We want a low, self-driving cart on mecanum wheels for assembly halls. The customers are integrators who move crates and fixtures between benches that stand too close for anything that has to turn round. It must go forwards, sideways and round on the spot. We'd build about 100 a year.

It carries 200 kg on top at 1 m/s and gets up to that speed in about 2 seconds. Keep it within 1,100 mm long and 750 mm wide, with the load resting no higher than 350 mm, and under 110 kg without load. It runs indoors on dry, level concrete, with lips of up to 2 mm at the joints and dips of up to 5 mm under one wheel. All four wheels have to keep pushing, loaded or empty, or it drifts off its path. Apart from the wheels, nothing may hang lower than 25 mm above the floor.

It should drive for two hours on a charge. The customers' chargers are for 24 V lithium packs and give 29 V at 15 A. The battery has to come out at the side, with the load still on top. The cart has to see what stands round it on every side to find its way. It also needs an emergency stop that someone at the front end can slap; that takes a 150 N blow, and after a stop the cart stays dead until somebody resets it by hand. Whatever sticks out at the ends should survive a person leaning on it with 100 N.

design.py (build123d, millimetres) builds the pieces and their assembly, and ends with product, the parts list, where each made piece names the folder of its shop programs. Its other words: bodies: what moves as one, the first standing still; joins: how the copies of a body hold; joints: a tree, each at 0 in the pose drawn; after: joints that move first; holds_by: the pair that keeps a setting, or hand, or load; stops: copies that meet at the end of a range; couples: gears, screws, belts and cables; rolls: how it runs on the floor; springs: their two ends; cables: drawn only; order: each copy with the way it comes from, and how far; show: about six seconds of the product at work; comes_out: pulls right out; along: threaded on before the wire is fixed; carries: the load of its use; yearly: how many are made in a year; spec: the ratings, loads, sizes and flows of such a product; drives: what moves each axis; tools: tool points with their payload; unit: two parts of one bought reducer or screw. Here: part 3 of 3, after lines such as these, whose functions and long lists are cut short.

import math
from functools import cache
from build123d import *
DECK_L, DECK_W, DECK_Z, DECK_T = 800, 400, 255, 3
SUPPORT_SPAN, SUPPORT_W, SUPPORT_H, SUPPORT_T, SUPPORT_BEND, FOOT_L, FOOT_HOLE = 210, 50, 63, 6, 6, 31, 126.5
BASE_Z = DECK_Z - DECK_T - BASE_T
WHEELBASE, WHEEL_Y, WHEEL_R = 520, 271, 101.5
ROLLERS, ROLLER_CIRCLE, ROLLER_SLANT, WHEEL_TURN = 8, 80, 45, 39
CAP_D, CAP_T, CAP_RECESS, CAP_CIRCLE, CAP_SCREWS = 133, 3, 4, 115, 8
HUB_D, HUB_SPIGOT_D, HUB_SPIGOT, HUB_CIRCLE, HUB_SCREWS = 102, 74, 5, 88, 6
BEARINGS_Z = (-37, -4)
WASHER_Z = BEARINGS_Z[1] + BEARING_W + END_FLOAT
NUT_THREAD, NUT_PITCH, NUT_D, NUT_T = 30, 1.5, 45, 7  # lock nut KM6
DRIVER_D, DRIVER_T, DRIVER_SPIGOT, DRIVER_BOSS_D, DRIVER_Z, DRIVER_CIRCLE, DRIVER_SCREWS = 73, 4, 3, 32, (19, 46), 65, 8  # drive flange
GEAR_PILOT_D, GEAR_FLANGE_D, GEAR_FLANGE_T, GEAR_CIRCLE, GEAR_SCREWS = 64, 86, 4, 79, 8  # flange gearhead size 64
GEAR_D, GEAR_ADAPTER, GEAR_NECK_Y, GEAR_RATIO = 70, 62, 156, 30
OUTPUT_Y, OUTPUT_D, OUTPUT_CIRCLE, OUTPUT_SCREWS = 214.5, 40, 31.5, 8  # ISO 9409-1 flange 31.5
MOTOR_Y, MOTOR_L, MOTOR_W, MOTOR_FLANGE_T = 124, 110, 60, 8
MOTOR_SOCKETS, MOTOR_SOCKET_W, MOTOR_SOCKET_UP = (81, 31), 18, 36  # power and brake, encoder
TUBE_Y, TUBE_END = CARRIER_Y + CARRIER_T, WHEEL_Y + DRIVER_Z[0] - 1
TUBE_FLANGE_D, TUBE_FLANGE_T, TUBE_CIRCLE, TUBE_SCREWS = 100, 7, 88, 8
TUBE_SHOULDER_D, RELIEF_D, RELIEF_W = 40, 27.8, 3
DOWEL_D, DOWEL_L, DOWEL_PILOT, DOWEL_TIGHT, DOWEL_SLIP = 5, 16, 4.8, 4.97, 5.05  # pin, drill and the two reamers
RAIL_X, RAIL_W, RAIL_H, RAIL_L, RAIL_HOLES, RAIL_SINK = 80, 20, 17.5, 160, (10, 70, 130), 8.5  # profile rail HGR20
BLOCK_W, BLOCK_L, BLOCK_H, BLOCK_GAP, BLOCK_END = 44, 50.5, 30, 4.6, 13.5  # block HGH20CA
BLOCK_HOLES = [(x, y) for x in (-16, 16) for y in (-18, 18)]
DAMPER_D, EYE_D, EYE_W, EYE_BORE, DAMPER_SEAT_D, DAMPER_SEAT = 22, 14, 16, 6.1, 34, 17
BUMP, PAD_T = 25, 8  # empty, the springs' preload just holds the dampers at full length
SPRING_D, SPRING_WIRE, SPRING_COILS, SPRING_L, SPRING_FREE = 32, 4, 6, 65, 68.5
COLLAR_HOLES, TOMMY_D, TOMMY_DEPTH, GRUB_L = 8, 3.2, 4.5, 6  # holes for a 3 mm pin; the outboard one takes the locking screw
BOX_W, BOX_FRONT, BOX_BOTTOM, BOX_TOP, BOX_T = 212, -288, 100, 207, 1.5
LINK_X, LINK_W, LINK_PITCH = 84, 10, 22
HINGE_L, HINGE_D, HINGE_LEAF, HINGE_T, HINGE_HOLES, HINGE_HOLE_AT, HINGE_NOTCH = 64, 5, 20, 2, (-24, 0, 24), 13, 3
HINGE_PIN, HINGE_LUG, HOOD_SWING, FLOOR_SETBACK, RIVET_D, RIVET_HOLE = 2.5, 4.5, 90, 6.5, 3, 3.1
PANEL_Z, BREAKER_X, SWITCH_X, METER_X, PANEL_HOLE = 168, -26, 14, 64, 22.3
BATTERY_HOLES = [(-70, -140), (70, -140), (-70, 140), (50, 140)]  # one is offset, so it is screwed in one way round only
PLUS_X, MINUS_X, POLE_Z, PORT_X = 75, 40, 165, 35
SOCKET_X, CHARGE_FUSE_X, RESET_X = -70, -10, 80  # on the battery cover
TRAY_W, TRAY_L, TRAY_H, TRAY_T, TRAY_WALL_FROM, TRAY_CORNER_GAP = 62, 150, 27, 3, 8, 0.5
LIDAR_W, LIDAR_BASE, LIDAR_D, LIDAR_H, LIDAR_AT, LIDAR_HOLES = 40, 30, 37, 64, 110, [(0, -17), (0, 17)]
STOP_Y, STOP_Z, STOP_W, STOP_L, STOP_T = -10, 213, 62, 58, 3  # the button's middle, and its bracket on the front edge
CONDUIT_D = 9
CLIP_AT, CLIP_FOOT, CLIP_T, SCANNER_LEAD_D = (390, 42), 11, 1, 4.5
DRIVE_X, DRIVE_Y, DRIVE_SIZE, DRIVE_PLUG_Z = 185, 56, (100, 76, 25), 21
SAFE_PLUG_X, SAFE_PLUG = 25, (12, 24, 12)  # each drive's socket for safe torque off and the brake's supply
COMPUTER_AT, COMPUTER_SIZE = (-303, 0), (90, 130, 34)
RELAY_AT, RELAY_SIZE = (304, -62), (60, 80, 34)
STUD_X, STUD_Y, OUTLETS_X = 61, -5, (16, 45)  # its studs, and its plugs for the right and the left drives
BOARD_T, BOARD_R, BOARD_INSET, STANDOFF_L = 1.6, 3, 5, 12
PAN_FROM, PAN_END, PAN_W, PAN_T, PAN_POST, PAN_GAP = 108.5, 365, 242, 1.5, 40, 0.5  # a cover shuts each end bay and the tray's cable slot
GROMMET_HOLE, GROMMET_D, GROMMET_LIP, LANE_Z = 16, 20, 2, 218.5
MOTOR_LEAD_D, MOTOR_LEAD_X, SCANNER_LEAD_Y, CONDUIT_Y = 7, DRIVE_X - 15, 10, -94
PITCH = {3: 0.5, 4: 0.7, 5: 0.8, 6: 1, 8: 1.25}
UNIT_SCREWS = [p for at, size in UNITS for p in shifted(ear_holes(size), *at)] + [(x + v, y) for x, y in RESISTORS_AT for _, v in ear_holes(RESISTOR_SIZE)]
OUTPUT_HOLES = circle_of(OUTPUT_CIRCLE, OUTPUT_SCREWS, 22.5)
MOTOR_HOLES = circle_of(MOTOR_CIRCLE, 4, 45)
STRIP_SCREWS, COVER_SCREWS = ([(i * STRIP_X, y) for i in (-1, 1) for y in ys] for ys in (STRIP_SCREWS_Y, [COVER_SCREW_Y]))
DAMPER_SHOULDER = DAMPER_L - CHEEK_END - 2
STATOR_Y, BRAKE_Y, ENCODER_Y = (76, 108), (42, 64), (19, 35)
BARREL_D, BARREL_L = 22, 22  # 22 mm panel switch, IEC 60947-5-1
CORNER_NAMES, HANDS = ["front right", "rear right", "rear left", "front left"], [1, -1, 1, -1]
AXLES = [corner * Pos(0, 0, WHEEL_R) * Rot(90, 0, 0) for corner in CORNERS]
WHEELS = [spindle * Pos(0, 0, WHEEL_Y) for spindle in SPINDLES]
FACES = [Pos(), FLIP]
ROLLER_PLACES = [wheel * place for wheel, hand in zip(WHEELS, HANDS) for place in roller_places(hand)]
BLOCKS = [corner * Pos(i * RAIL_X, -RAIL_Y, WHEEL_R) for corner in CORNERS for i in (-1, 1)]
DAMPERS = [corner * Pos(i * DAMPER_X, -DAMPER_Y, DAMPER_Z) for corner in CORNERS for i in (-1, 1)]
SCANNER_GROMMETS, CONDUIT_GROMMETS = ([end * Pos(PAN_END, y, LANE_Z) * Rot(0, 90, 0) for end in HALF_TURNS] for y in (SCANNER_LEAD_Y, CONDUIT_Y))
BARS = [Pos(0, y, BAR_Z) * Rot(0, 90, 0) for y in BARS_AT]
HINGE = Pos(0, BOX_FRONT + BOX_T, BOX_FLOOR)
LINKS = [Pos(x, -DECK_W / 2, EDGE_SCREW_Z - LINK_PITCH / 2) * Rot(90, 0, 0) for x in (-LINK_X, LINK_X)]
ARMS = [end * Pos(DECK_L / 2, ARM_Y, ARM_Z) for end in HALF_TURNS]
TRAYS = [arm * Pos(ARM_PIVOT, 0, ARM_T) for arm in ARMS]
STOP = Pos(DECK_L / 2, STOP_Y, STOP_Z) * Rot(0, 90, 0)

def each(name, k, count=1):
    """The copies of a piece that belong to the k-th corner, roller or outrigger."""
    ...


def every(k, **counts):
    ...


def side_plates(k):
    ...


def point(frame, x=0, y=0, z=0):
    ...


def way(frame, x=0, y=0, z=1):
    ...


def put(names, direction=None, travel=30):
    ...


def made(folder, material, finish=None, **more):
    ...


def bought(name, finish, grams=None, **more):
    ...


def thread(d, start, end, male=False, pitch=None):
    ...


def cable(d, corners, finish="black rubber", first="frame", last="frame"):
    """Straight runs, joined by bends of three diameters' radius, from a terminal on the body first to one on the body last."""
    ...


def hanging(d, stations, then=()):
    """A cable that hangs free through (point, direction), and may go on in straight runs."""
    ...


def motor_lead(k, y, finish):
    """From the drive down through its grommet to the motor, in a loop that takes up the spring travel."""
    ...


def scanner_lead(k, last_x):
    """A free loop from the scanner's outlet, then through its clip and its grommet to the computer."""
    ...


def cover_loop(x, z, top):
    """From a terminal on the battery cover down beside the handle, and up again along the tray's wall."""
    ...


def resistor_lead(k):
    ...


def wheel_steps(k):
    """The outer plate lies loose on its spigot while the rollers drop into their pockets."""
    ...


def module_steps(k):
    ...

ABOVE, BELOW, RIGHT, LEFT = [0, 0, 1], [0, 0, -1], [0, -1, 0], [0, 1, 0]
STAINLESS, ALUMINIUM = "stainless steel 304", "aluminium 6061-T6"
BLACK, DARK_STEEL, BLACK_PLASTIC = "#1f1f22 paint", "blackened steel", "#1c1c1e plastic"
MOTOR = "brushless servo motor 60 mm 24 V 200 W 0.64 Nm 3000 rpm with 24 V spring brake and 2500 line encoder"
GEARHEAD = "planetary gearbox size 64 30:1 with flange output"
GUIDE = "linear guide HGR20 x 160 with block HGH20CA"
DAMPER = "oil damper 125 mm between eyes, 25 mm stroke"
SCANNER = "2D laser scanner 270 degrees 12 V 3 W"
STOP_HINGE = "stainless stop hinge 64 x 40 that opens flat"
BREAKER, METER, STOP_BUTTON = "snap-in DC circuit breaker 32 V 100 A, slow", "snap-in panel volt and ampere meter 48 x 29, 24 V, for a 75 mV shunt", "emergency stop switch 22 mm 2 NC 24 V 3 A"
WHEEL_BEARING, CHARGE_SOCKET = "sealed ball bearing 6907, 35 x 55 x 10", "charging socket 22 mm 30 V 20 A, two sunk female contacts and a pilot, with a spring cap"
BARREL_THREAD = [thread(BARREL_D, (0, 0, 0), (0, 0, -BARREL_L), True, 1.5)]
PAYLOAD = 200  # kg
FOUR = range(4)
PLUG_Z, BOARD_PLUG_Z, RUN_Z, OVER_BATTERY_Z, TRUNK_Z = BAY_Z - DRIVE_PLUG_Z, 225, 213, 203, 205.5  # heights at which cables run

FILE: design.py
DRIVE_PLUG_X, SAFE_X = DRIVE_X - DRIVE_SIZE[0] / 2 - 6, DRIVE_X + SAFE_PLUG_X
RELAY_X, COMPUTER_X = RELAY_AT[0] - RELAY_SIZE[0] / 2 - 6, COMPUTER_AT[0] + COMPUTER_SIZE[0] / 2 + 6  # their inboard terminals
TRUNK_D = 7.5  # 16 mm2
DRIVE_LEAD_D, CHARGE_LEAD_D = 7.5, 6  # two cores of 4 mm2, and of 2.5 mm2
CHARGE_LANE_Y, LOOP_Y, LOOP_Z, WALL_X = 155, (169, 190), 116, 99  # where the leads of the battery cover lie
CLIP_X, CLIP_Z = CLIP_AT[0], BASE_Z - CLIP_T - SCANNER_LEAD_D / 2
RED, VIOLET, YELLOW = "red rubber", "#6b3fa0 rubber", "#d9b310 rubber"
HOOD_SCREWS = ["rear hood screw", "front hood screw"]
END_GROMMETS = [["Scanner grommet-1", "Conduit grommet-1"], ["Scanner grommet-2", "Blind grommet-1"]]
SCREW_OUT = 15 * 360  # an M4 x 10 is out after 15 turns

product = {
    "name": "Mecanum AGV chassis",
    "yearly": 100,
    "pieces": {
        "Base plate": made("base_plate", ALUMINIUM),
        "Deck sheet": made("deck_sheet", STAINLESS),
        "Support": made("support", STAINLESS),
        "Module plate": made("module_plate", ALUMINIUM, BLACK),
        "Post": made("post", ALUMINIUM, BLACK),
        "Carrier plate": made("carrier_plate", ALUMINIUM, BLACK),
        "Lower clevis": made("lower_clevis", ALUMINIUM, BLACK),
        "Upper clevis": made("upper_clevis", ALUMINIUM, BLACK),
        "Spring": made("spring", "spring steel", DARK_STEEL),
        "Spring collar": made("spring_collar", ALUMINIUM, BLACK),
        "Stub axle": made("stub_axle", "steel C45", DARK_STEEL),
        "Axle tube": made("axle_tube", "steel C45", DARK_STEEL, threads=[thread(NUT_THREAD, (0, 0, TUBE_END), (0, 0, WHEEL_Y + WASHER_Z + RELIEF_W), True, NUT_PITCH)]),
        "Drive flange": made("drive_flange", "steel C45", DARK_STEEL),
        "Hub": made("hub", ALUMINIUM, BLACK),
        "Left-hand plate": made("left_hand_plate", ALUMINIUM, BLACK),
        "Right-hand plate": made("right_hand_plate", ALUMINIUM, BLACK),
        "End washer": made("end_washer", "steel C45", DARK_STEEL),
        "Hub cap": made("hub_cap", "aluminium 5052-H32", BLACK),
        "Tread": made("tread", "TPU", "#2a76a3 plastic"),
        "Roller core": made("roller_core", ALUMINIUM),
        "Roller shaft": made("roller_shaft", "steel C45", "steel"),
        "Roller spacer": made("roller_spacer", "stainless steel 303"),
        "Battery tray": made("battery_tray", STAINLESS),
        "Battery cover": made("battery_cover", STAINLESS),
        "Guide strip": made("guide_strip", "aluminium 5052-H32"),
        "Bay cover": made("bay_cover", "aluminium 5052-H32", BLACK),
        "Tie bar": made("tie_bar", ALUMINIUM),
        "Hood": made("hood", STAINLESS),
        "Hood link": made("hood_link", STAINLESS),
        "Lidar bracket": made("lidar_bracket", STAINLESS),
        "Lidar tray": made("lidar_tray", STAINLESS),
        "Stop bracket": made("stop_bracket", STAINLESS),
        "Power board": made("power_board", "FR4", "green plastic"),
        "Control board": made("control_board", "FR4", "green plastic"),

        "Motor case": bought(MOTOR, BLACK, 430, material=ALUMINIUM),
        "Motor stator": bought(MOTOR, "copper", 340),
        "Motor rotor": bought(MOTOR, "steel", 270),
        "Motor bearing": bought(MOTOR, "steel", 30),
        "Motor brake": bought(MOTOR, DARK_STEEL, 270),
        "Motor encoder": bought(MOTOR, "green plastic", 40),
        "Gear housing": bought(GEARHEAD, BLACK, 800, threads=[thread(5, (x, y, MOTOR_Y), (x, y, MOTOR_Y + 12)) for x, y in MOTOR_HOLES]),
        "Gear output": bought(GEARHEAD, "steel", 490, threads=[thread(5, (x, y, OUTPUT_Y), (x, y, OUTPUT_Y - 8)) for x, y in OUTPUT_HOLES]),
        "Gear input": bought(GEARHEAD, "steel", 120),
        "Gear bearing": bought(GEARHEAD, "steel", 33),
        "Input bearing": bought(GEARHEAD, "steel", 22),
        "Gear seal": bought(GEARHEAD, "black rubber", 6, material="rubber NBR"),
        "Rail": bought(GUIDE, "steel", 350),
        "Block": bought(GUIDE, DARK_STEEL, 280, threads=[thread(5, (x, -BLOCK_H, z), (x, 7 - BLOCK_H, z)) for x, z in BLOCK_HOLES]),
        "Block end": bought(GUIDE, "#1f7a4d plastic", 10),
        "Damper body": bought(DAMPER, BLACK, 95, threads=[thread(DAMPER_D, (0, 0, DAMPER_SHOULDER), (0, 0, DAMPER_SHOULDER - 45), True, 1)]),
        "Damper rod": bought(DAMPER, DARK_STEEL, 70),
        "Damper pad": bought(DAMPER, "black rubber", 2, material="rubber"),
        "Collar screw": bought("set screw M3x6 with a nylon tip", DARK_STEEL, 0.3, threads=[thread(3, (0, 0, 0), (0, 0, -GRUB_L), True)]),
        "Inner ring": bought(WHEEL_BEARING, "steel", 34),
        "Outer ring": bought(WHEEL_BEARING, "steel", 42),
        "Axle nut": bought("slotted lock nut KM6, M30x1.5", "steel", 43, threads=[thread(NUT_THREAD, (0, 0, 0), (0, 0, NUT_T), False, NUT_PITCH)]),
        "Needle bearing": bought("sealed needle bearing HK1014-2RS, 10 x 14 x 14", "steel", 5),
        "Thrust washer": bought("PTFE-lined bronze thrust washer 10 x 18 x 1.5", "bronze", 2),
        "Key": bought("parallel key DIN 6885 A 6x6x25", "steel", 7),
        "Battery": bought("LiFePO4 battery pack 24 V 40 Ah, 120 A peak, with protection board (BMS), thermistor and pull handle", "#22354f plastic", 9500,
                          threads=[thread(5, (x, y, 0), (x, y, 8)) for x, y in BATTERY_HOLES]),
        "Contactor": bought("DC contactor 150 A with 24 V 3 W coil and a mirror contact", BLACK_PLASTIC, 190),
        "Fuse holder": bought("screw-on holder with a 7.5 A blade fuse 32 V", BLACK_PLASTIC, 15),
        "Charge fuse": bought("screw-on holder with a 20 A blade fuse 32 V", BLACK_PLASTIC, 15),
        "Shunt": bought("shunt 150 A 75 mV on an insulating foot", "brass", 90),
        "Breaker": bought(BREAKER, "#dcdad2 plastic", 60),
        "Breaker lever": bought(BREAKER, "#b3202a plastic", 1),
        "Rotary switch": bought("rotary switch 22 mm 24 V 10 A", BLACK_PLASTIC, 35, threads=BARREL_THREAD),
        "Meter": bought(METER, BLACK_PLASTIC, 18),
        "Meter window": bought(METER, "#2c2466 plastic", 2),
        "Charge socket": bought(CHARGE_SOCKET, BLACK_PLASTIC, 27, threads=BARREL_THREAD),
        "Socket cap": bought(CHARGE_SOCKET, BLACK_PLASTIC, 3),
        "Reset button": bought("push button switch 22 mm 1 NO 24 V 3 A", "#2457a6 plastic", 25, threads=BARREL_THREAD),
        "Stop switch": bought(STOP_BUTTON, BLACK_PLASTIC, 30, threads=BARREL_THREAD),
        "Stop knob": bought(STOP_BUTTON, "#c0222c plastic", 8),
        "Panel nut": bought("panel nut M22x1.5", "#c8c8c4 plastic", 3, threads=[thread(BARREL_D, (0, 0, 0), (0, 0, 5), False, 1.5)]),
        "Lidar base": bought(SCANNER, "#1d4f86 plastic", 85, threads=[thread(3, (x, y, 0), (x, y, 6)) for x, y in LIDAR_HOLES]),

        "Lidar head": bought(SCANNER, BLACK_PLASTIC, 45),
        "Servo drive": bought("DC servo drive 24 V 10 A, 30 A peak, CANopen, with two-channel safe torque off, brake output and braking chopper", "#30343a paint", 330),
        "Computer": bought("fanless computer 12 V 15 W with Ethernet, radio and a 3.3 V serial port", "#3a3d42 paint", 600),
        "Safety relay": bought("safety relay module 24 V 2 W, two channels, monitored reset, four safety contacts", "#d9b310 plastic", 170),
        "Braking resistor": bought("braking resistor 2 ohm 50 W in an aluminium case", "#b89a4a paint", 35),
        "Converter": bought("DC-DC converter 24 V to 12 V 30 W", "aluminium", 220),
        "Floor leaf": bought(STOP_HINGE, STAINLESS, 25),
        "Hood leaf": bought(STOP_HINGE, STAINLESS, 20),
        "Cable clip": bought("screw-on cable clip for 4.5 mm", BLACK_PLASTIC, 1, material="PA6"),
        "Edge trim": bought("clip-on edge trim for 1.5 mm sheet, 220 long", "black rubber", 9, material="rubber EPDM"),
        "Standoff": bought("hexagon standoff M3 x 12 male-female", "brass", 2,
                           threads=[thread(3, (0, 0, 0), (0, 0, -5), True), thread(3, (0, 0, STANDOFF_L), (0, 0, STANDOFF_L - 7))]),
        "Cover standoff": bought("hexagon standoff M4 x 40 male-female", "brass", 14,
                                 threads=[thread(4, (0, 0, 0), (0, 0, -5), True), thread(4, (0, 0, PAN_POST), (0, 0, PAN_POST - 9))]),
        **{f"{name} grommet": bought(f"{kind} for a 16 mm hole in 1.5 mm sheet", "black rubber", 1, material="rubber EPDM") for name, kind in {
            "Motor": "split grommet 7 mm", "Scanner": "split grommet 4.5 mm", "Conduit": "split grommet 9 mm", "Blind": "blind grommet"}.items()},
        # The clinch nuts are the hardened stainless kind, since plain steel ones are softer than 304 sheet
        **{f"{name} nut": bought(f"CLINCH {size}", STAINLESS) for name, size in {"Tray": "M5", "Hood": "M4", "Cover": "M5"}.items()},
        "Pivot nut": bought("ISO7040 M8", STAINLESS),
        "Pivot washer": bought("ISO7089 M8", STAINLESS),
        "Deck washer": bought("ISO7089 M6", STAINLESS),
        "Rivet": bought(f"RIVET {RIVET_D}x{BOX_T + HINGE_T}", STAINLESS),
        # The axle nuts, and every screw but those of the hood, the covers, the collars and the pivots, go in with medium thread locker
        **{f"{name} screw": bought("ISO7380 M4x8", STAINLESS) for name in ("Bar", "Strip", "Bay")},
        "Battery screw": bought("ISO7380 M5x8", STAINLESS),
        **{name: {"bought": f"ISO2338 {DOWEL_D}x{DOWEL_L}"} for name in ("Module dowel", "Post dowel", "Hub dowel")},
        **{f"{name} screw": bought(f"ISO10642 {size}", DARK_STEEL) for name, size in {"Lower eye": "M6x30", "Upper eye": "M6x30", "Cap": "M4x8"}.items()},
        **{f"{name} screw": bought(f"ISO4762 {size}", STAINLESS) for name, size in {
            "Foot": "M6x20", "Deck": "M6x16", "Roller": "M6x20", "Hanger": "M5x20", "Floor": "M5x6", "Holder": "M5x6", "Link": "M4x6", "Hood": "M4x10", "Bracket": "M5x12", "Pivot": "M8x20",
            "Lower cover": "M4x10", "Upper cover": "M4x10", "Clip": "M4x10", "Lidar": "M3x8", "Stop": "M5x12", "Lock": "M4x8", "Unit": "M4x8", "Board": "M3x6"}.items()},
        **{f"{name} screw": bought(f"ISO4762 {size}", DARK_STEEL) for name, size in {
            "Module": "M8x25", "Post": "M6x20", "Rail": "M5x20", "Block": "M5x10", "Lower clevis": "M5x12", "Upper clevis": "M5x16", "Gear": "M4x12",
            "Motor": "M5x16", "Axle": "M5x12", "Tube": "M5x16", "Hub": "M6x20", "Flange": "M4x12"}.items()},
    },
    "bodies": {
        "frame": ["Base plate-1"],
        **{f"{CORNER_NAMES[k]} carrier": every(
            k, Carrier_plate=1, Block=2, Block_end=4, Block_screw=8, Lower_clevis=2, Lower_clevis_screw=6, Lower_eye_screw=2, Damper_rod=2, Damper_pad=2,
            Axle_tube=1, Tube_screw=TUBE_SCREWS, Inner_ring=2, End_washer=1, Axle_nut=1,
            Gear_housing=1, Gear_bearing=2, Input_bearing=1, Gear_seal=1, Gear_screw=GEAR_SCREWS, Motor_case=1, Motor_stator=1, Motor_bearing=2, Motor_brake=1, Motor_encoder=1, Motor_screw=4) for k in FOUR},
        **{f"{CORNER_NAMES[k]} wheel": side_plates(k) + every(
            k, Hub=1, Gear_output=1, Stub_axle=1, Axle_screw=OUTPUT_SCREWS, Key=1, Hub_screw=2 * HUB_SCREWS, Hub_dowel=2, Hub_cap=1, Cap_screw=CAP_SCREWS,
            Outer_ring=2, Drive_flange=1, Flange_screw=DRIVER_SCREWS, Roller_shaft=ROLLERS, Roller_spacer=2 * ROLLERS, Roller_screw=2 * ROLLERS) for k in FOUR},
        **{f"{CORNER_NAMES[k]} rotor": every(k, Motor_rotor=1, Gear_input=1) for k in FOUR},
        **{f"roller {n + 1}": every(n, Tread=1, Roller_core=1, Needle_bearing=2, Thrust_washer=2) for n in range(4 * ROLLERS)},
        "hood": every(0, Hood=1, Hood_leaf=1, Rivet=3, Hood_nut=2, Hood_link=2, Link_screw=2, Breaker=1, Breaker_lever=1, Rotary_switch=1, Panel_nut=1, Meter=1, Meter_window=1),
        **{name: each("Hood screw", k) for k, name in enumerate(HOOD_SCREWS)},
    },
    "joins": [
        *[[f"Tread-{n + 1}", f"Roller core-{n + 1}", "overmould"] for n in range(4 * ROLLERS)],
        *[[cup, f"Roller core-{n + 1}", "press"] for n in range(4 * ROLLERS) for cup in each("Needle bearing", n, 2)],
        *[[cap, f"Roller shaft-{n + 1}", "press"] for n in range(4 * ROLLERS) for cap in each("Roller spacer", n, 2)],
        *[[ring, f"Hub-{k + 1}", "press"] for k in FOUR for ring in each("Outer ring", k, 2)],
        *[[dowel, f"Module plate-{k + 1}", "press"] for k in FOUR for dowel in every(k, Module_dowel=2, Post_dowel=4)],
        *[[dowel, f"Hub-{k + 1}", "press"] for k in FOUR for dowel in each("Hub dowel", k, 2)],
        *[[nut, "Battery tray-1", "press"] for nut in each("Tray nut", 0, 10)],
        *[[nut, "Battery cover-1", "press"] for nut in each("Cover nut", 0, 2)],
        *[[grommet, f"Bay cover-{k + 1}", "snap"] for k in range(2) for grommet in each("Motor grommet", k, 4) + END_GROMMETS[k]],
        *[[nut, "Hood-1", "press"] for nut in each("Hood nut", 0, 2)],
        *[[trim, "Battery tray-1", "clamp"] for trim in each("Edge trim", 0, 2)],
        ["Breaker-1", "Hood-1", "snap"], ["Meter-1", "Hood-1", "snap"],
    ],
    "joints": [
        # The empty chassis stands on the dampers' rebound stops; 200 kg take 12 of the 25 mm, and the collars set that.
        *[{"name": f"{name} suspension", "type": "slide", "on": "frame", "moves": f"{name} carrier", "at": point(BLOCKS[2 * k], 0, -RAIL_H / 2), "axis": ABOVE, "range": [0, BUMP]}
          for k, name in enumerate(CORNER_NAMES)],
        *[{"name": f"{name} wheel", "type": "hinge", "on": f"{name} carrier", "moves": f"{name} wheel", "at": point(WHEELS[k], z=BEARINGS_Z[1]), "axis": LEFT} for k, name in enumerate(CORNER_NAMES)],
        *[{"name": f"{name} rotor", "type": "hinge", "on": f"{name} carrier", "moves": f"{name} rotor", "at": point(AXLES[k], z=STATOR_Y[0]), "axis": LEFT} for k, name in enumerate(CORNER_NAMES)],
        *[{"name": f"roller {n + 1}", "type": "hinge", "on": f"{CORNER_NAMES[n // ROLLERS]} wheel", "moves": f"roller {n + 1}", "at": point(place), "axis": way(place)}
          for n, place in enumerate(ROLLER_PLACES)],
        {"name": "hood", "type": "hinge", "on": "frame", "moves": "hood", "at": point(HINGE), "axis": [1, 0, 0], "range": [0, HOOD_SWING], "holds_by": "hand",
         "after": {name: SCREW_OUT for name in HOOD_SCREWS}},
        *[{"name": name, "type": "screw", "on": "frame", "moves": name, "at": point(link, y=LINK_PITCH / 2), "axis": RIGHT, "pitch": PITCH[4], "range": [0, SCREW_OUT], "comes_out": True}
          for name, link in zip(HOOD_SCREWS, LINKS)],
    ],
    "stops": [
        *[{"joint": f"{name} suspension", "at": at, "between": [f"{piece}-{2 * k + 1}", f"Damper body-{2 * k + 1}"]}
          for k, name in enumerate(CORNER_NAMES) for at, piece in ((0, "Damper rod"), (BUMP, "Damper pad"))],
        {"joint": "hood", "at": 0, "between": ["Hood link-1", "Base plate-1"]}, {"joint": "hood", "at": HOOD_SWING, "between": ["Hood leaf-1", "Floor leaf-1"]},
    ],
    "couples": [{"follows": f"{name} rotor", "drive": f"{name} wheel", "ratio": GEAR_RATIO, "between": every(k, Gear_input=1, Gear_output=1), "unit": True} for k, name in enumerate(CORNER_NAMES)],
    "springs": [{"copy": f"Spring-{n + 1}", "from": [f"{CORNER_NAMES[n // 2]} carrier", point(damper, z=DAMPER_SEAT)], "to": ["frame", point(damper, z=DAMPER_SEAT + SPRING_L)]}
                for n, damper in enumerate(DAMPERS)],
    "drives": [{"joint": f"{name} wheel", "by": every(k, Motor_stator=1, Motor_rotor=1), "rated": 17, "peak": 50, "speed": 564, "brake": True} for k, name in enumerate(CORNER_NAMES)],
    "rolls": {"along": [1, 0, 0], "wheels": [[f"{name} wheel", *each("Tread", k, ROLLERS)] for k, name in enumerate(CORNER_NAMES)]},
    "tools": [{"on": "Deck sheet-1", "at": [0, 0, DECK_Z + SUPPORT_H], "payload_kg": PAYLOAD}],  # the load lies on the four supports, round this point
    "carries": [{"on": each("Support", 0, 4), "newtons": round(PAYLOAD * 9.81)}],
    # Rails, all from the 24 V 40 Ah battery through the 100 A breaker, and back through the 150 A shunt:
    #   drives  24 V 40 A, 120 A peak: 150 A contactor, 16 mm2 leads, power board; from there a 30 A fuse, an XT60 plug and a 2 x 4 mm2 lead to each servo drive
    #   logic   24 V  3 A: 7.5 A fuse, rotary switch; from there the meter and the control board, which feeds the safety relay, the converter and, along the CAN leads, the drives' logic
    #   brakes  24 V 1.2 A: from the logic rail through a contact of the safety relay, along the yellow leads to each drive's brake output
    #   sensors 12 V  2 A: converter, computer (15 W); from there each scanner (3 W), whose lead carries its supply and Ethernet
    #   board    5 V and 3.3 V 0.5 A: regulators on the control board
    #   charge  29 V 15 A: socket, 20 A fuse, a 2 x 2.5 mm2 lead to the battery's charging port. The charger's plug ties the pilot to minus, which holds the contactor open.
    # Each motor and its brake hang on their drive's motor socket (orange lead), its encoder on the drive's encoder socket (green lead).
    # The control board commands the drives by CAN. Each drive has a 2 ohm braking resistor, which takes 450 W at the chopper's 30 V.
    # The drive rail is precharged from the logic rail through a 22 ohm PTC; the control board lets the contactor close once it reads 90% there.
    # The stop button opens both channels of the safety relay. Its four contacts then cut both safe-torque-off inputs of every drive, the brakes' supply
    # (yellow leads) and the contactor's coil. Only the reset button arms it again, and only while the contactor's mirror contact shows that it has opened.
    # The three leads from the battery cover lie in loops that let it come 150 off; there they are unplugged, before the battery is drawn out.
    # The five leads from the hood hang in free loops that pay out as it opens. Lugs, plugs, their pole covers and the ties on the tie bars aren't drawn
    "cables": [
        cable(TRUNK_D, [(BREAKER_X, -251, 159.5), (BREAKER_X, -227, 159.5), (BREAKER_X, -227, 108), (PLUS_X, -210, 108), (PLUS_X, -210, POLE_Z), (PLUS_X, -186, POLE_Z)], RED, "hood"),  # breaker to battery
        cable(TRUNK_D, [(BREAKER_X, -251, 176.5), (BREAKER_X, -206, 176.5), (-67, -206, 195.5), (-67, -254, 195.5), (-67, -254, 149.5)], RED, "hood"),  # breaker to contactor
        cable(TRUNK_D, [(-89, -254, 149.5), (-89, -254, 176), (-90, -212, 176), (-90, -176, TRUNK_Z), (-90, 80, TRUNK_Z), (-90, 122, 222), (-STUD_X - 6, 122, 222)], RED),  # contactor to power board
        cable(TRUNK_D, [(MINUS_X, -186, POLE_Z), (37, -252, POLE_Z), (37, -252, 125.5)]),  # battery to shunt
        cable(TRUNK_D, [(73, -252, 125.5), (73, -252, 150), (90, -225, 172), (90, -178, TRUNK_Z), (90, 80, TRUNK_Z), (90, 122, 222), (STUD_X + 6, 122, 222)]),  # shunt to power board
        cable(CHARGE_LEAD_D, [(SOCKET_X, 179.5, PANEL_Z), (SOCKET_X, CHARGE_LANE_Y, PANEL_Z), (CHARGE_FUSE_X - 11, CHARGE_LANE_Y, PANEL_Z), (CHARGE_FUSE_X - 11, 174, PANEL_Z)]),  # charging socket to its fuse
        cable(CHARGE_LEAD_D, [(CHARGE_FUSE_X + 11, 174, PANEL_Z), (CHARGE_FUSE_X + 11, CHARGE_LANE_Y, PANEL_Z), (CHARGE_FUSE_X + 11, CHARGE_LANE_Y, TRUNK_Z), (91, CHARGE_LANE_Y, TRUNK_Z),
                              (91, CHARGE_LANE_Y, PANEL_Z), (PORT_X + 10, CHARGE_LANE_Y, PANEL_Z)]),  # that fuse to the battery
        cable(3, [*cover_loop(-76, 174, OVER_BATTERY_Z), (-76, 120, OVER_BATTERY_Z), (8, 10, OVER_BATTERY_Z), (8, -13, OVER_BATTERY_Z), (8, -13, BOARD_PLUG_Z)]),  # pilot to control board
        *[cable(DRIVE_LEAD_D, [(i * OUTLETS_X[1], 83, 228), (i * OUTLETS_X[1], DRIVE_Y, PLUG_Z), (i * DRIVE_PLUG_X, DRIVE_Y, PLUG_Z)]) for i in (-1, 1)],  # power board to the left drives
        *[cable(DRIVE_LEAD_D, [(i * OUTLETS_X[0], 83, 228), (i * OUTLETS_X[0], 34, PLUG_Z), (i * 98, 34, PLUG_Z), (i * 98, -DRIVE_Y, PLUG_Z), (i * DRIVE_PLUG_X, -DRIVE_Y, PLUG_Z)])
          for i in (-1, 1)],  # and to the right ones
        *[motor_lead(k, y, finish) for y, finish in zip(MOTOR_SOCKETS, ("#d8651c rubber", "#2f7d3b rubber")) for k in FOUR],
        *[resistor_lead(k) for k in FOUR],
        cable(3, [(-62, -254, 147), (-42, -254, 147), (-42, -254, 127.5)], RED),  # contactor's live stud to the logic fuse
        cable(3, [(8, -266, 172), (8, -198, 168), (-42, -198, 150), (-42, -234, 150), (-42, -234, 127.5)], RED, "hood"),  # rotary switch to the logic fuse
        cable(3, [(18, -266, 163), (18, -248, 163), (4, -248, 117), (22, -202, 117), (22, -202, OVER_BATTERY_Z), (-36, -110, OVER_BATTERY_Z),
                  (-36, -75, OVER_BATTERY_Z), (-36, -75, BOARD_PLUG_Z)], RED, "hood"),  # rotary switch to control board
        cable(3, [(73, -247, 121.5), (73, -232, 121.5), (28, -200, 125), (28, -200, OVER_BATTERY_Z), (-32, -106, OVER_BATTERY_Z),
                  (-32, -75, OVER_BATTERY_Z), (-32, -75, BOARD_PLUG_Z)]),  # shunt to control board
        cable(3, [(19, -266, 174), (19, -254, 176), (52, -254, 176), (52, -268, 174)], RED, "hood", "hood"),  # rotary switch to meter
        cable(3, [(58, -268, 162), (58, -204, 162), (55, -204, 138), (55, -252, 138), (55, -252, 117.5)], first="hood"),  # meter to shunt
        cable(3, [(-8, -13, BOARD_PLUG_Z), (-8, -13, 208), (0, 122, 208), (0, 122, BOARD_PLUG_Z)]),  # control board to power board: precharge and rail voltage
        cable(3.5, [(-14, -75, BOARD_PLUG_Z), (-14, -75, 207), (74, -128, 207), (74, -128, 228.5), (56, -128, 228.5)]),  # control board to converter
        cable(3.5, [(-56, -128, 227), (-74, -128, 225), (-74, -98, RUN_Z), (-232, -98, RUN_Z), (-232, -28, 216), (COMPUTER_X, -28, LANE_Z)]),  # converter to computer
        cable(3.5, [(-48, -29, BOARD_PLUG_Z), (-48, -29, RUN_Z), (-76, -10, LANE_Z), (COMPUTER_X, -10, LANE_Z)]),  # control board to computer
        *[cable(3.5, [(i * 48, -53, BOARD_PLUG_Z), (i * 48, -53, RUN_Z), (i * 75, -81, RUN_Z), (i * 108, -81, PLUG_Z), (i * DRIVE_PLUG_X, -81, PLUG_Z)], VIOLET) for i in (-1, 1)],  # CAN to the right drives
        *[cable(3.5, [(i * DRIVE_PLUG_X, -31, PLUG_Z), (i * 112, -31, PLUG_Z), (i * 112, 31, PLUG_Z), (i * DRIVE_PLUG_X, 31, PLUG_Z)], VIOLET) for i in (-1, 1)],  # CAN on to the left drives
        cable(4, [(28, -75, BOARD_PLUG_Z), (28, -75, 212), (70, -98, RUN_Z), (235, -98, RUN_Z), (252, -92, LANE_Z), (RELAY_X, -92, LANE_Z)]),  # control board to safety relay
        cable(4, [(RELAY_X, -76, LANE_Z), (252, -76, LANE_Z), (234, -DRIVE_Y, RUN_Z), (SAFE_X + 6, -DRIVE_Y, RUN_Z)], YELLOW),  # safety relay to the front right drive
        *[cable(4, [(i * SAFE_X, 12 - DRIVE_Y, RUN_Z), (i * SAFE_X, DRIVE_Y - 12, RUN_Z)], YELLOW) for i in (-1, 1)],  # across, between the drives of one end
        cable(4, [(SAFE_X - 6, DRIVE_Y, RUN_Z), (6 - SAFE_X, DRIVE_Y, RUN_Z)], YELLOW),  # front left to rear left drive
        cable(4, [(RELAY_X, -48, LANE_Z), (246, -48, LANE_Z), (238, -10, LANE_Z), (99, -10, LANE_Z), (99, -50, 204), (99, -194, 204), (99, -194, 114), (-90, -194, 114),
                  (-90, -218, 114)]),  # safety relay to the contactor's coil and mirror contact
        cable(3, [*cover_loop(RESET_X, PANEL_Z, 204), (WALL_X, 34, 204), (WALL_X, 0, LANE_Z), (246, 0, LANE_Z), (254, -34, LANE_Z), (RELAY_X, -34, LANE_Z)]),  # reset button to safety relay
        hanging(CONDUIT_D, [((389, STOP_Y - 11.3, STOP_Z), (0, -1, 0)), ((396, -66, LANE_Z), (0, -1, 0)), ((368, CONDUIT_Y, LANE_Z), (-1, 0, 0)),
                            ((2 * RELAY_AT[0] - RELAY_X, CONDUIT_Y, LANE_Z), (-1, 0, 0))]),  # stop button to safety relay, in conduit
        scanner_lead(0, COMPUTER_X), scanner_lead(1, 2 * COMPUTER_AT[0] - COMPUTER_X),
    ],
    "order": [
        *[{"group": f"module {k + 1}", "steps": module_steps(k)} for k in FOUR],
        *[{"group": f"wheel {k + 1}", "steps": wheel_steps(k)} for k in FOUR],
        {"group": "hood", "steps": [
            put(["Hood-1"]), put(each("Hood nut", 0, 2), LEFT, 5), put(["Hood leaf-1", "Floor leaf-1"], LEFT), put(each("Rivet", 0, 3), RIGHT, 10),
            put(["Breaker-1", "Breaker lever-1"], RIGHT, 40), put(["Meter-1", "Meter window-1"], RIGHT), put(["Rotary switch-1"], RIGHT), put(["Panel nut-1"], LEFT),
            put(each("Hood link", 0, 2), RIGHT, 10), put(each("Link screw", 0, 2), RIGHT, 10)]},
        {"group": "box", "steps": [
            put(["Battery tray-1"]), put(each("Tray nut", 0, 10), BELOW, 5), put(each("Guide strip", 0, 2), ABOVE, 20), put(each("Strip screw", 0, len(STRIP_SCREWS)), BELOW, 12),
            put(["Contactor-1", "Fuse holder-1", "Shunt-1"], ABOVE, 110), put(each("Floor screw", 0, 6), ABOVE, 120),
            put(each("Tie bar", 0, len(BARS)), ABOVE, 20), *[put(each("Bar screw", 2 * k + i), way(bar * face), 12) for k, bar in enumerate(BARS) for i, face in enumerate(FACES)],
            put(each("Edge trim", 0, 2), ABOVE, 10), put(["@hood"], RIGHT, 100), put(each("Rivet", 1, 3), BELOW, 10)]},  # these three are set with the hood open
        {"group": "cover", "steps": [
            put(["Battery cover-1"]), put(each("Cover nut", 0, 2), LEFT, 5), put(["Charge socket-1", "Socket cap-1"], LEFT), put(["Reset button-1"], LEFT), put(["Panel nut-2", "Panel nut-4"], RIGHT),
            put(["Charge fuse-1"], RIGHT), put(each("Holder screw", 0, 2), RIGHT, 40)]},
        *[{"group": f"bay cover {k + 1}", "steps": [put(each("Bay cover", k)), put(each("Motor grommet", k, 4), BELOW, 8), put(END_GROMMETS[k], way(SCANNER_GROMMETS[k]), 8)]} for k in range(2)],
        {"group": "stop", "steps": [
            put(["Stop bracket-1"]), put(["Stop switch-1", "Stop knob-1"], way(STOP)), put(["Panel nut-3"], way(STOP, z=-1))]},
        *[{"group": f"outrigger {k + 1}", "steps": [
            put(each("Lidar tray", k)), put(every(k, Lidar_base=1, Lidar_head=1), ABOVE), put(each("Lidar screw", k, 2), BELOW, 10)]} for k in range(2)],
        put(["Base plate-1"]),
        put([*each("Servo drive", 0, 4), "Computer-1", *each("Braking resistor", 0, 4), "Safety relay-1", "Converter-1"], BELOW), put(each("Unit screw", 0, len(UNIT_SCREWS)), BELOW, 45),
        put(each("Standoff", 0, 8), BELOW), put(["Power board-1", "Control board-1"], BELOW), put(each("Board screw", 0, 8), BELOW, 15), put(each("Cover standoff", 0, 8), BELOW),
        put(["@stop"], way(STOP)), put(each("Stop screw", 0, 2), way(STOP), 15), put(each("Cable clip", 0, 2), BELOW, 10), put(each("Clip screw", 0, 2), BELOW, 15),
        put(["@box"], BELOW, 200), put(each("Hanger screw", 0, 4), ABOVE, 40),
        *[put([f"@bay cover {k + 1}"], BELOW, 140) for k in range(2)], put(each("Bay screw", 0, 8), BELOW, 12),
        *[put([f"@module {k + 1}"], BELOW, 200) for k in FOUR], put(each("Module screw", 0, 16), ABOVE, 40),
        put(["Battery-1"], LEFT, 390), put(each("Battery screw", 0, 4), BELOW, 12), put(each("Hood screw", 0, 2), RIGHT, 15),
        put(["@cover"], LEFT, 50), put(each("Upper cover screw", 0, 2), LEFT, 15), put(each("Lower cover screw", 0, 2), BELOW, 10),
        *[step for k in FOUR for step in (
            put([f"@wheel {k + 1}"], way(AXLES[k]), 110), put(each("End washer", k), way(AXLES[k]), 50), put(each("Axle nut", k), way(AXLES[k]), 50),
            put(each("Drive flange", k), way(AXLES[k]), 40), put(each("Flange screw", k, DRIVER_SCREWS), way(AXLES[k]), 25),
            put(each("Hub cap", k), way(AXLES[k]), 10), put(each("Cap screw", k, CAP_SCREWS), way(AXLES[k]), 12))],
        put(["Deck sheet-1"], ABOVE), put(each("Support", 0, 4), ABOVE), put(each("Deck washer", 0, 10), ABOVE), put(each("Foot screw", 0, 8) + each("Deck screw", 0, 2), ABOVE),
        *[step for k in range(2) for step in (
            put(each("Lidar bracket", k), way(ARMS[k], 1, 0, 0)), put(each("Bracket screw", k, 2), way(ARMS[k], 1, 0, 0), 15), put([f"@outrigger {k + 1}"], way(ARMS[k], 1, 0, 0), 60),
            put(each("Pivot washer", k), ABOVE), put(each("Pivot screw", k), ABOVE), put(each("Pivot nut", k), BELOW, 15), put(each("Lock screw", k), ABOVE))],
    ],
    "show": [
        {"move": {"roll": 600}, "seconds": 1.6},
        {"move": {"front right suspension": 20, "front left suspension": 20}, "seconds": 0.4},
        {"move": {"front right suspension": 0, "front left suspension": 0, "rear right suspension": 20, "rear left suspension": 20}, "seconds": 0.4},
        {"move": {"rear right suspension": 0, "rear left suspension": 0}, "seconds": 0.4},
        {"move": {"roll": 0}, "seconds": 1.6},
        {"move": {**{f"{name} wheel": 180 * hand for name, hand in zip(CORNER_NAMES, HANDS)}, **{f"roller {n + 1}": 720 for n in range(4 * ROLLERS)}}, "seconds": 1.6},
    ],
    "spec": {"grams": 100000, "volts": 24, "watts": 850, "size": [940, 648, 318],
             "loads": [{"on": "Stop knob-1", "newtons": 150, "way": way(STOP, z=-1)}, {"on": "Lidar tray-1", "newtons": 100, "way": BELOW, "at": point(TRAYS[0], y=TRAY_L)}]},
}
